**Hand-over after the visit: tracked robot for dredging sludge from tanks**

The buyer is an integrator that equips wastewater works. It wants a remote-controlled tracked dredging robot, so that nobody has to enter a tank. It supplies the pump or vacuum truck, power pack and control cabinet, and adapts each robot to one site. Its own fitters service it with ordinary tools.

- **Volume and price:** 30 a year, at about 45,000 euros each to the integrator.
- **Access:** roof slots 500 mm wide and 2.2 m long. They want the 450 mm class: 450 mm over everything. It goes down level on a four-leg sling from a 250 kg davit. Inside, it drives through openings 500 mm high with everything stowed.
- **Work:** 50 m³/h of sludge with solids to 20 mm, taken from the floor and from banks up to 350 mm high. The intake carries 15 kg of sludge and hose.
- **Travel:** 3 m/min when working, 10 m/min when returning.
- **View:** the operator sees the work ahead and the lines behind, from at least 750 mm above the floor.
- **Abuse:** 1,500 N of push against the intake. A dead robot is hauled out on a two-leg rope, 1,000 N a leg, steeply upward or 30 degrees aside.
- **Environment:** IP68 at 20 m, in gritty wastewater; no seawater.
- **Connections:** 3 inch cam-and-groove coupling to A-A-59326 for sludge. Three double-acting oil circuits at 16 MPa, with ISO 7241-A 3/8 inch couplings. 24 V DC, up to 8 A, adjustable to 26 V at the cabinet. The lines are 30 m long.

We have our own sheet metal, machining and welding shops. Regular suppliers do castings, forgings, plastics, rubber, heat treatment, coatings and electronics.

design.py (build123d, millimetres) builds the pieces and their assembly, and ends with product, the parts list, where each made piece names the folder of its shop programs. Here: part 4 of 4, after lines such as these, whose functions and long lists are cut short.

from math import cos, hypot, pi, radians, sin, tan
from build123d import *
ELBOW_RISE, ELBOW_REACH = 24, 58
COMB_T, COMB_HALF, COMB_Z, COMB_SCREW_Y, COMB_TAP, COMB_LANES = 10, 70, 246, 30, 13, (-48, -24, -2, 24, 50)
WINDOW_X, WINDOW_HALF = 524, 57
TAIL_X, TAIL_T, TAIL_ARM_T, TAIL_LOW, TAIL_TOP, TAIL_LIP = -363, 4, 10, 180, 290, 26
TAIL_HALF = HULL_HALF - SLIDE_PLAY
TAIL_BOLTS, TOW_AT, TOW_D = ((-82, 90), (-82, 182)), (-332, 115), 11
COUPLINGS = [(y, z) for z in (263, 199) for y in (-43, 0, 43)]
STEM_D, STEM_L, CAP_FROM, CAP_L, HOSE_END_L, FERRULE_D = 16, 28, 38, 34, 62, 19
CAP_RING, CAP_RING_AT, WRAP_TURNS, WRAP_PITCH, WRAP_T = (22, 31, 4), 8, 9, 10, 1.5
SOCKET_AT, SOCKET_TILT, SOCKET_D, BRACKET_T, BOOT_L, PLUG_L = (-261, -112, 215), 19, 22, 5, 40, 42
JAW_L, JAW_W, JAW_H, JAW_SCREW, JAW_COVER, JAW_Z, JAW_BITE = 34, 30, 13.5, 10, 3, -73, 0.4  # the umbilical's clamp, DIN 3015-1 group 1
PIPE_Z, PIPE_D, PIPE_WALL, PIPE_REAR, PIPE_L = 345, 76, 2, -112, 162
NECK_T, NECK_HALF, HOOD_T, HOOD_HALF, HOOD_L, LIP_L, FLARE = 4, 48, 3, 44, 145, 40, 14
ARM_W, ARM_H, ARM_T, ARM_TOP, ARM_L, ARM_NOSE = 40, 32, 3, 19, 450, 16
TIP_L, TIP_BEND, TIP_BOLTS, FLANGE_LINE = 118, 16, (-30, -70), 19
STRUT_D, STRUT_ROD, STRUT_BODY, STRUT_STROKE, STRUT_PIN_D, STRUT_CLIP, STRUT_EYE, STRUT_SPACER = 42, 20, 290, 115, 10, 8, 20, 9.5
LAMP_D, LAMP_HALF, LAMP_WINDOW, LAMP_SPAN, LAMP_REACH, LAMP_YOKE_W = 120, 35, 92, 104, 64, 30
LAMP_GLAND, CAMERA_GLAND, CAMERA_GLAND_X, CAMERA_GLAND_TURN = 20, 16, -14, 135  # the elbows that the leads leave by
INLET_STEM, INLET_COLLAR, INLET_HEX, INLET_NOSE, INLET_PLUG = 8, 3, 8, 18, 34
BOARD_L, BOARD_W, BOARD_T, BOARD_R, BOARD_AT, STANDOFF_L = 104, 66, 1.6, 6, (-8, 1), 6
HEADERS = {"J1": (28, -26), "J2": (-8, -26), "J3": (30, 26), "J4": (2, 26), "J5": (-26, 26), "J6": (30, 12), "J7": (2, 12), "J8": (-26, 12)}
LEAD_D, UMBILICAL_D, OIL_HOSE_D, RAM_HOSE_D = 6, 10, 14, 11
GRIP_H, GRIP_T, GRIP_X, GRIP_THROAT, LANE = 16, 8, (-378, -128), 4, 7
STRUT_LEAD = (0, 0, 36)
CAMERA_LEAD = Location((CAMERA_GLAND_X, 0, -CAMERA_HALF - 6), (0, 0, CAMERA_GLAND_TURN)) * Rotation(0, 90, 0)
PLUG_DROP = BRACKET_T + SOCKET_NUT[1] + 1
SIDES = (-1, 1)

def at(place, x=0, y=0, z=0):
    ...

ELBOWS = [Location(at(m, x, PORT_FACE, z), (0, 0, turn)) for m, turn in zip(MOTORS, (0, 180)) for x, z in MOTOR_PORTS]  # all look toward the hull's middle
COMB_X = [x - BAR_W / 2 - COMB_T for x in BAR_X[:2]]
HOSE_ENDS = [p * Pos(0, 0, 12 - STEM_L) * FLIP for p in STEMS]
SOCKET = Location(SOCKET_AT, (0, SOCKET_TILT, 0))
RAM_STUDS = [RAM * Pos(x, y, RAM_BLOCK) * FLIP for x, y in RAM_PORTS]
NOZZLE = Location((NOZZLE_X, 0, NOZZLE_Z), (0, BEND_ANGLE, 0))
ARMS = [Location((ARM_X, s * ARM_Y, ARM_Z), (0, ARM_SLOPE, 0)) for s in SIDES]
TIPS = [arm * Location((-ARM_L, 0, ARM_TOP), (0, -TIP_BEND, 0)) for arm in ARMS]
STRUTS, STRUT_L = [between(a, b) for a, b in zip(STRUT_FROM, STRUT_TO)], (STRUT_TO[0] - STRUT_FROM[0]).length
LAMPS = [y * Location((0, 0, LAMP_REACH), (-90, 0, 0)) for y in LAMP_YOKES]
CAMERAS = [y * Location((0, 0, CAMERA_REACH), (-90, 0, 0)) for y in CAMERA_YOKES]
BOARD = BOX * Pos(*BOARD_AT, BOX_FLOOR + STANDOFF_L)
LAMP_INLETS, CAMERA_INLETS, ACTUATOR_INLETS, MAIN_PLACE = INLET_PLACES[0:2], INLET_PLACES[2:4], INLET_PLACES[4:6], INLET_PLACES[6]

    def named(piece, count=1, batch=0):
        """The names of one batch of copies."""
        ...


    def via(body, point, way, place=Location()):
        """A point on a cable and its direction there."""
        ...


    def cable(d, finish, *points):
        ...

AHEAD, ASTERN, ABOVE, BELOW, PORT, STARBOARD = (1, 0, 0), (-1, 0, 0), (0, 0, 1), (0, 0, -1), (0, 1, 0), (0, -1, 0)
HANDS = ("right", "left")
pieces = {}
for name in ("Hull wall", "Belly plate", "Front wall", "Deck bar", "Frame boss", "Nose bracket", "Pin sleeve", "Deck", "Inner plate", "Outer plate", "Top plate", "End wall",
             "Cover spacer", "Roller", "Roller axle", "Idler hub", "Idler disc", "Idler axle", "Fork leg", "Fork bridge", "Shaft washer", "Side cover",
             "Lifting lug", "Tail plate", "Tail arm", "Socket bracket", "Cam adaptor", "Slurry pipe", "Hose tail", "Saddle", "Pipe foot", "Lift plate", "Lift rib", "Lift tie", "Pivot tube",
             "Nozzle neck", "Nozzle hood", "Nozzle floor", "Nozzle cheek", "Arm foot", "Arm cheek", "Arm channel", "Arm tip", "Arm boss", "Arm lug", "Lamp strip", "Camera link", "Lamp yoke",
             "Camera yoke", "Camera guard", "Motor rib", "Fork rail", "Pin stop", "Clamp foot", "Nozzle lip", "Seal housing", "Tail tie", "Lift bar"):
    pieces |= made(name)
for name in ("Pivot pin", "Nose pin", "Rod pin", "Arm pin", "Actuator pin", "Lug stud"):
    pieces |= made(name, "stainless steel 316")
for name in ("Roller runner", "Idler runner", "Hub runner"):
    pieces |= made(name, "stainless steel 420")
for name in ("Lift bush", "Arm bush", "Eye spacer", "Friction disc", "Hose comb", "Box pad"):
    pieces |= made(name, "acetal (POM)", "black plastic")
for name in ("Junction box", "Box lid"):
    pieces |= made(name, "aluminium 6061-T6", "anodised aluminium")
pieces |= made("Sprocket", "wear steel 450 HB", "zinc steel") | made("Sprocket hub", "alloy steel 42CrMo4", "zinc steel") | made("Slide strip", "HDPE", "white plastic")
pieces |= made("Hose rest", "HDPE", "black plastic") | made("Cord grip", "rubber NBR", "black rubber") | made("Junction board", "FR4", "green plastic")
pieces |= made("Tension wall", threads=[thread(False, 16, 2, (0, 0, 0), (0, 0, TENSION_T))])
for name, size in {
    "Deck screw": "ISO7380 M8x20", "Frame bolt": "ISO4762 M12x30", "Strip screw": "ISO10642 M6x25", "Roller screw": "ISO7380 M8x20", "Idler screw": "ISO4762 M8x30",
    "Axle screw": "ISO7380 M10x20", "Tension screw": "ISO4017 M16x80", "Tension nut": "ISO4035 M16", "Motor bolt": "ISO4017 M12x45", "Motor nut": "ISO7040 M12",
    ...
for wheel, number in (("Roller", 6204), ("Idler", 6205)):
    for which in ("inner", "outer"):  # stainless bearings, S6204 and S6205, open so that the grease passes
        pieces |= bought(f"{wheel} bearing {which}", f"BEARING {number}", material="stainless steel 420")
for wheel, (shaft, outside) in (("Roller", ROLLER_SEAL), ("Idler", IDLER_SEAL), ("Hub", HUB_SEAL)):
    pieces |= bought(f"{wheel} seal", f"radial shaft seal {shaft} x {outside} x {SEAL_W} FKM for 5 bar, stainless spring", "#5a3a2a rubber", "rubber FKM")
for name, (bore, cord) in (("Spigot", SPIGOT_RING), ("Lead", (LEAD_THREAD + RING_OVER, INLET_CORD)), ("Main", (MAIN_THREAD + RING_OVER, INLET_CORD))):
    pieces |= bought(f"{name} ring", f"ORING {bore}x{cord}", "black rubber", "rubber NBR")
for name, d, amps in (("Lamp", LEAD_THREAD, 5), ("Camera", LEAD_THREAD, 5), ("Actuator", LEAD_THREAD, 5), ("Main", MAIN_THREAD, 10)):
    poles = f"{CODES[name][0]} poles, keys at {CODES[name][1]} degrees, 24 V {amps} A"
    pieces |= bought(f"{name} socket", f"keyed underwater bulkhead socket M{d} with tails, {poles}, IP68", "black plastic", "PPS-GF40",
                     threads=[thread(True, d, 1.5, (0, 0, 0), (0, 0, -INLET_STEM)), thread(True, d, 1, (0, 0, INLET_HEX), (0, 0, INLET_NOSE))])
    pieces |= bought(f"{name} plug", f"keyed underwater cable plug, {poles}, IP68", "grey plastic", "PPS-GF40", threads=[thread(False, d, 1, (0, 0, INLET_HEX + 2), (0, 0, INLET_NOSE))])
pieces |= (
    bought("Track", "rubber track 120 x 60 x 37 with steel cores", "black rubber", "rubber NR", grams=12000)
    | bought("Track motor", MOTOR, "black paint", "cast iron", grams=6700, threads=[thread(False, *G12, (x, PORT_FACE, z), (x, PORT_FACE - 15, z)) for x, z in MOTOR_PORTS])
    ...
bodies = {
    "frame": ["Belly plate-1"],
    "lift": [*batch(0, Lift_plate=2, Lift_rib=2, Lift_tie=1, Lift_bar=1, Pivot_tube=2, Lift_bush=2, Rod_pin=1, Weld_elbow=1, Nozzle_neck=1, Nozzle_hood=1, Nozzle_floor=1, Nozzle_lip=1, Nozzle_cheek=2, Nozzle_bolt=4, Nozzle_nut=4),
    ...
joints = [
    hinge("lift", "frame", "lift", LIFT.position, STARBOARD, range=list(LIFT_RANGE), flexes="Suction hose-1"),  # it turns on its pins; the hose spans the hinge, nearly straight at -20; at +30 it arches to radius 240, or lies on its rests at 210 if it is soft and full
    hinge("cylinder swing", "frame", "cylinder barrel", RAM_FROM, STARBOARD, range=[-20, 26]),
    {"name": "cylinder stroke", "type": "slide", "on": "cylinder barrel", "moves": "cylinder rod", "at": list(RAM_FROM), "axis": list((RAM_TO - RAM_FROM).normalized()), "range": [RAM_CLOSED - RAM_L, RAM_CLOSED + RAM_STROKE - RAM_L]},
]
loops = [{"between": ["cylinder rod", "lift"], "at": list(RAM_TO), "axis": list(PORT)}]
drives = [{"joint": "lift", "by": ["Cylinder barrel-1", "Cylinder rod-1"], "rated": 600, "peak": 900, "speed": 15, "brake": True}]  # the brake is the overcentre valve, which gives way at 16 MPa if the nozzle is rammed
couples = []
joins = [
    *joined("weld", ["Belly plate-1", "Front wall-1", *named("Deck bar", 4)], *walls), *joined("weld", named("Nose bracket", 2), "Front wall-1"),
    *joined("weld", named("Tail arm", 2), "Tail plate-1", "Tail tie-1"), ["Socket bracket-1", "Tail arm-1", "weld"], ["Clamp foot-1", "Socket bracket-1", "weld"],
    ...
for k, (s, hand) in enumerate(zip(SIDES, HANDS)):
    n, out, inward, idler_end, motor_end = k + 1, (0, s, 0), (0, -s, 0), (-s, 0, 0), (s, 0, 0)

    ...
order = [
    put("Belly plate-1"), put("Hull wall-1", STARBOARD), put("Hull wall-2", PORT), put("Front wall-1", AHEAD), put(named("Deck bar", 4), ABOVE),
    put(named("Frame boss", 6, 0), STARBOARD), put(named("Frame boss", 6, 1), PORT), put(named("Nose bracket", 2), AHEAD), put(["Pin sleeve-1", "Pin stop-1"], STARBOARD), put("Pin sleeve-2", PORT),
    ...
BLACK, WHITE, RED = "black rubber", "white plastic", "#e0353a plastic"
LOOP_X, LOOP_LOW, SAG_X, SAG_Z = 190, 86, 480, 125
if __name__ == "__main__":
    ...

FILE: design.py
    def u_turn(start, end):
        """A half circle that leaves start going ahead and reaches end going astern."""
        middle = (Vector(start) + Vector(end)) / 2
        back = Vector(start) - middle
        ahead = Vector(back.length, 0, 0)
        return [via("frame", middle + back * cos(a) + ahead * sin(a), ahead * cos(a) - back * sin(a)) for a in (k * pi / 4 for k in range(5))]

    stem = [[via("frame", (0, 0, HOSE_END_L + z), ABOVE, p) for z in (0, WRAP_TURNS * WRAP_PITCH)] for p in HOSE_ENDS]
    elbow = [via("frame", (ELBOW_REACH, 0, ELBOW_RISE), ASTERN, p) for p in ELBOWS]
    loop = [[via("frame", (25, y, 202), (1, 0, -0.2)), *u_turn((LOOP_X, y, LOOP_LOW), (LOOP_X, *end[1][1:])), end] for y, end in zip((-6, 22), elbow)]  # over the right motor, and back to its elbows
    sag = [via("frame", (SAG_X, y, SAG_Z), AHEAD) for y in COMB_LANES]
    ram = [[via("frame", (750, y, 245), (1, 0, 0.15)), via("cylinder barrel", (0, 0, 38), BELOW, p)] for p, y in zip(reversed(RAM_STUDS), (-20, 12))]
    comb = [[via("frame", (x, y, COMB_Z), AHEAD) for x in (COMB_X[0] - 10, COMB_X[1] + COMB_T + 10)] for y in COMB_LANES]
    cables = [
        cable(OIL_HOSE_D, BLACK, *stem[3], *loop[0]),
        cable(OIL_HOSE_D, BLACK, *stem[4], *loop[1]),
        cable(OIL_HOSE_D, BLACK, *stem[5], *comb[4], sag[4], elbow[2]),
        cable(OIL_HOSE_D, BLACK, *stem[2], *comb[3], sag[3], elbow[3]),
        cable(RAM_HOSE_D, BLACK, *stem[0], *comb[1], sag[1], *ram[0]),
        cable(RAM_HOSE_D, BLACK, *stem[1], *comb[2], sag[2], *ram[1]),
        cable(UMBILICAL_D, "grey rubber", via("frame", (0, 0, -PLUG_DROP - PLUG_L), BELOW, SOCKET), via("frame", (0, 0, JAW_Z - JAW_W / 2 - 4), BELOW, SOCKET), via("frame", (-345, -142, 40), (-0.45, -0.4, -0.8))),
    ]
    for k, (y, z) in enumerate(COUPLINGS):  # each cap's tether hangs from its rim to its ring
        cap, ring_x, hang = TAIL_X - TAIL_T - CAP_FROM - CAP_L + 10, TAIL_X - TAIL_T - CAP_RING_AT - 2, 75 if k == 3 else 40
        cables.append(cable(3, RED, via("frame", (cap, y, z - 16), (-0.1, -0.2, -1)), via("frame", (cap + 9, y - 12, z - hang), AHEAD), via("frame", (ring_x, y, z - CAP_RING[1] / 2), (0.3, 0.1, 1))))

    inlets = [[kind[k] for kind in (LAMP_INLETS, CAMERA_INLETS, ACTUATOR_INLETS)] for k in (0, 1)]  # the right arm's sockets, and the left arm's
    for inlet, header in zip((MAIN_PLACE, MAIN_PLACE, *inlets[1], *inlets[0]), HEADERS.values()):  # each socket's tails go to its header
        cables.append(cable(4, BLACK, via("frame", (0, 0, -INLET_STEM), BELOW, inlet), via("frame", (*header, BOARD_T + 2), (1 if inlet is MAIN_PLACE else -1, 0, -0.5), BOARD)))
    main_plug = at(MAIN_PLACE, z=INLET_PLUG)
    cables.append(cable(UMBILICAL_D, BLACK, via("frame", (0, 0, BOOT_L), ABOVE, SOCKET), via("frame", (-204, -100, 284), (1, 0.5, 0.1)), *comb[0],
                        via("frame", (420, -40, 250), (1, 0.25, 0)), via("frame", (600, 42, 258), (1, 0.25, 0)), *u_turn((main_plug.X, 52, 264), main_plug)))

    # Each head's lead lies in a service loop behind the head, out of its view, 30 or more longer than the end of the tilt asks.
    service_loops = {
        "right lamp": (((-165, 62, 287), (1.4, -0.2, 0.4)), ((-138, 72, 327), (0, 1, 0.9))),
        "right camera": (((-143, 90, 282), (0, -1.1, 0.6)), ((-140, 80, 325), (0.1, 0.7, 1))),
        "left lamp": (((-196, 78, 403), (0.4, -1.3, 0.5)), ((-181, 61, 404), (1.3, -0.6, -0.4))),
        "left camera": (((-151, 97, 418), (-0.4, -0.9, -0.4)), ((-154, 81, 392), (0.2, 0, -0.9))),
    }
    for k, (s, hand) in enumerate(zip(SIDES, HANDS)):
        arm, under = f"{hand} arm", -ARM_T - GRIP_H / 2

        def outward(*points):
            return [via(arm, (x, s * y, z), (u, s * v, w)) for (x, y, z), (u, v, w) in points]

        in_tip = [[via(arm, (x, y * s, under), AHEAD, TIPS[k]) for x in (-TIP_L - 2, -30)] for y in (-4, 4)]
        starts = [
            [via(f"{hand} lamp", (0, LAMP_GLAND, -LAMP_HALF - 7), PORT, LAMPS[k]), *outward(*service_loops[f"{hand} lamp"]), *in_tip[0]],
            [via(f"{hand} camera", (0, 0, CAMERA_GLAND), ABOVE, CAMERAS[k] * CAMERA_LEAD), *outward(*service_loops[f"{hand} camera"]), *in_tip[1]],
            [via(f"{hand} actuator", (0, -s * (STRUT_D / 2 + 8), STRUT_LEAD[2]), (0, -s, 0), STRUTS[k]), *outward(((35, 156, 340), ASTERN), ((-2, 117, 358), (0.2, -1, 0.8)))],
        ]
        for lane, (start, inlet) in enumerate(zip(starts, inlets[k])):
            y = LANE * (lane - 1)
            run = [via(arm, (-415, s * y, ARM_TOP + under), AHEAD, ARMS[k]), via(arm, (-50, s * y, ARM_TOP + under), AHEAD, ARMS[k]), via(arm, (-16, s * y, 26), (1, 0, 1), ARMS[k])]
            x = WINDOW_X + 9 * lane
            cross = [via("frame", (x + 4 + 3 * lane, -60, 328), (0.2, 0.3, -1)), via("frame", (x + 12, -6, 282), PORT), via("frame", (x + 8, 53, 320 - 6 * lane), (0, 1, 1.2 - 0.4 * lane))] if s < 0 else []
            cables.append(cable(LEAD_D, WHITE, *start, *run, *cross, via("frame", (0, 0, INLET_PLUG), BELOW, inlet)))

    lip = at(NOZZLE, NECK_T + HOOD_L)
    product = {
        "name": "Tracked tank sludge dredging robot",
        "yearly": 30,
        "pieces": pieces,
        "bodies": bodies,
        "joins": joins,
        "joints": joints,
        "loops": loops,
        "couples": couples,
        "drives": drives,
        "tools": [{"on": "Nozzle hood-1", "at": list(lip), "payload_kg": 15}],
        "digs": ["Nozzle floor-1", "Nozzle hood-1", "Nozzle lip-1", *named("Nozzle cheek", 2)],
        "rolls": {"along": list(AHEAD), "wheels": [["right track", "Sprocket-1"], ["left track", "Sprocket-2"]]},  # it runs on its tracks, which go round with the sprockets
        "cables": cables,
        "order": order,
        "show": [
            {"move": {"right arm": 65, "left arm": 65}, "seconds": 1.5},
            {"move": {"right lamp tilt": 35, "right camera tilt": 35, "lift": -14.5}, "light": True, "seconds": 1},
            {"move": {"roll": 400}, "seconds": 2, "steady": True},
            {"move": {"lift": 18}, "seconds": 1.5},
        ],
        "carries": [{"on": ["Nozzle floor-1"], "newtons": 150}],
        "spec": {"grams": 190000, "size": [None, 450, None], "volts": 24, "ip": 68,
                 "loads": [{"on": "Nozzle floor-1", "newtons": 1500, "way": list(ASTERN), "at": list(at(NOZZLE, HOOD_L + 30, 0, -HOOD_HALF))},  # the tracks' pull
                           *[{"on": arm, "newtons": 1000, "way": way, "at": [TOW_AT[0], s * TAIL_HALF, TOW_AT[1]]}  # the recovery rope, steeply upward and 30 degrees aside
                             for way in ([-0.5, 0, 0.87], [-0.87, 0.5, 0]) for s, arm in zip(SIDES, named("Tail arm", 2))]],
                 "flows": [{"of": "water", "bar": 1, "in": list(at(NOZZLE, HOOD_L - 20)), "out": [PIPE_REAR + 10, 0, PIPE_Z], "bore": 60}]},
    }
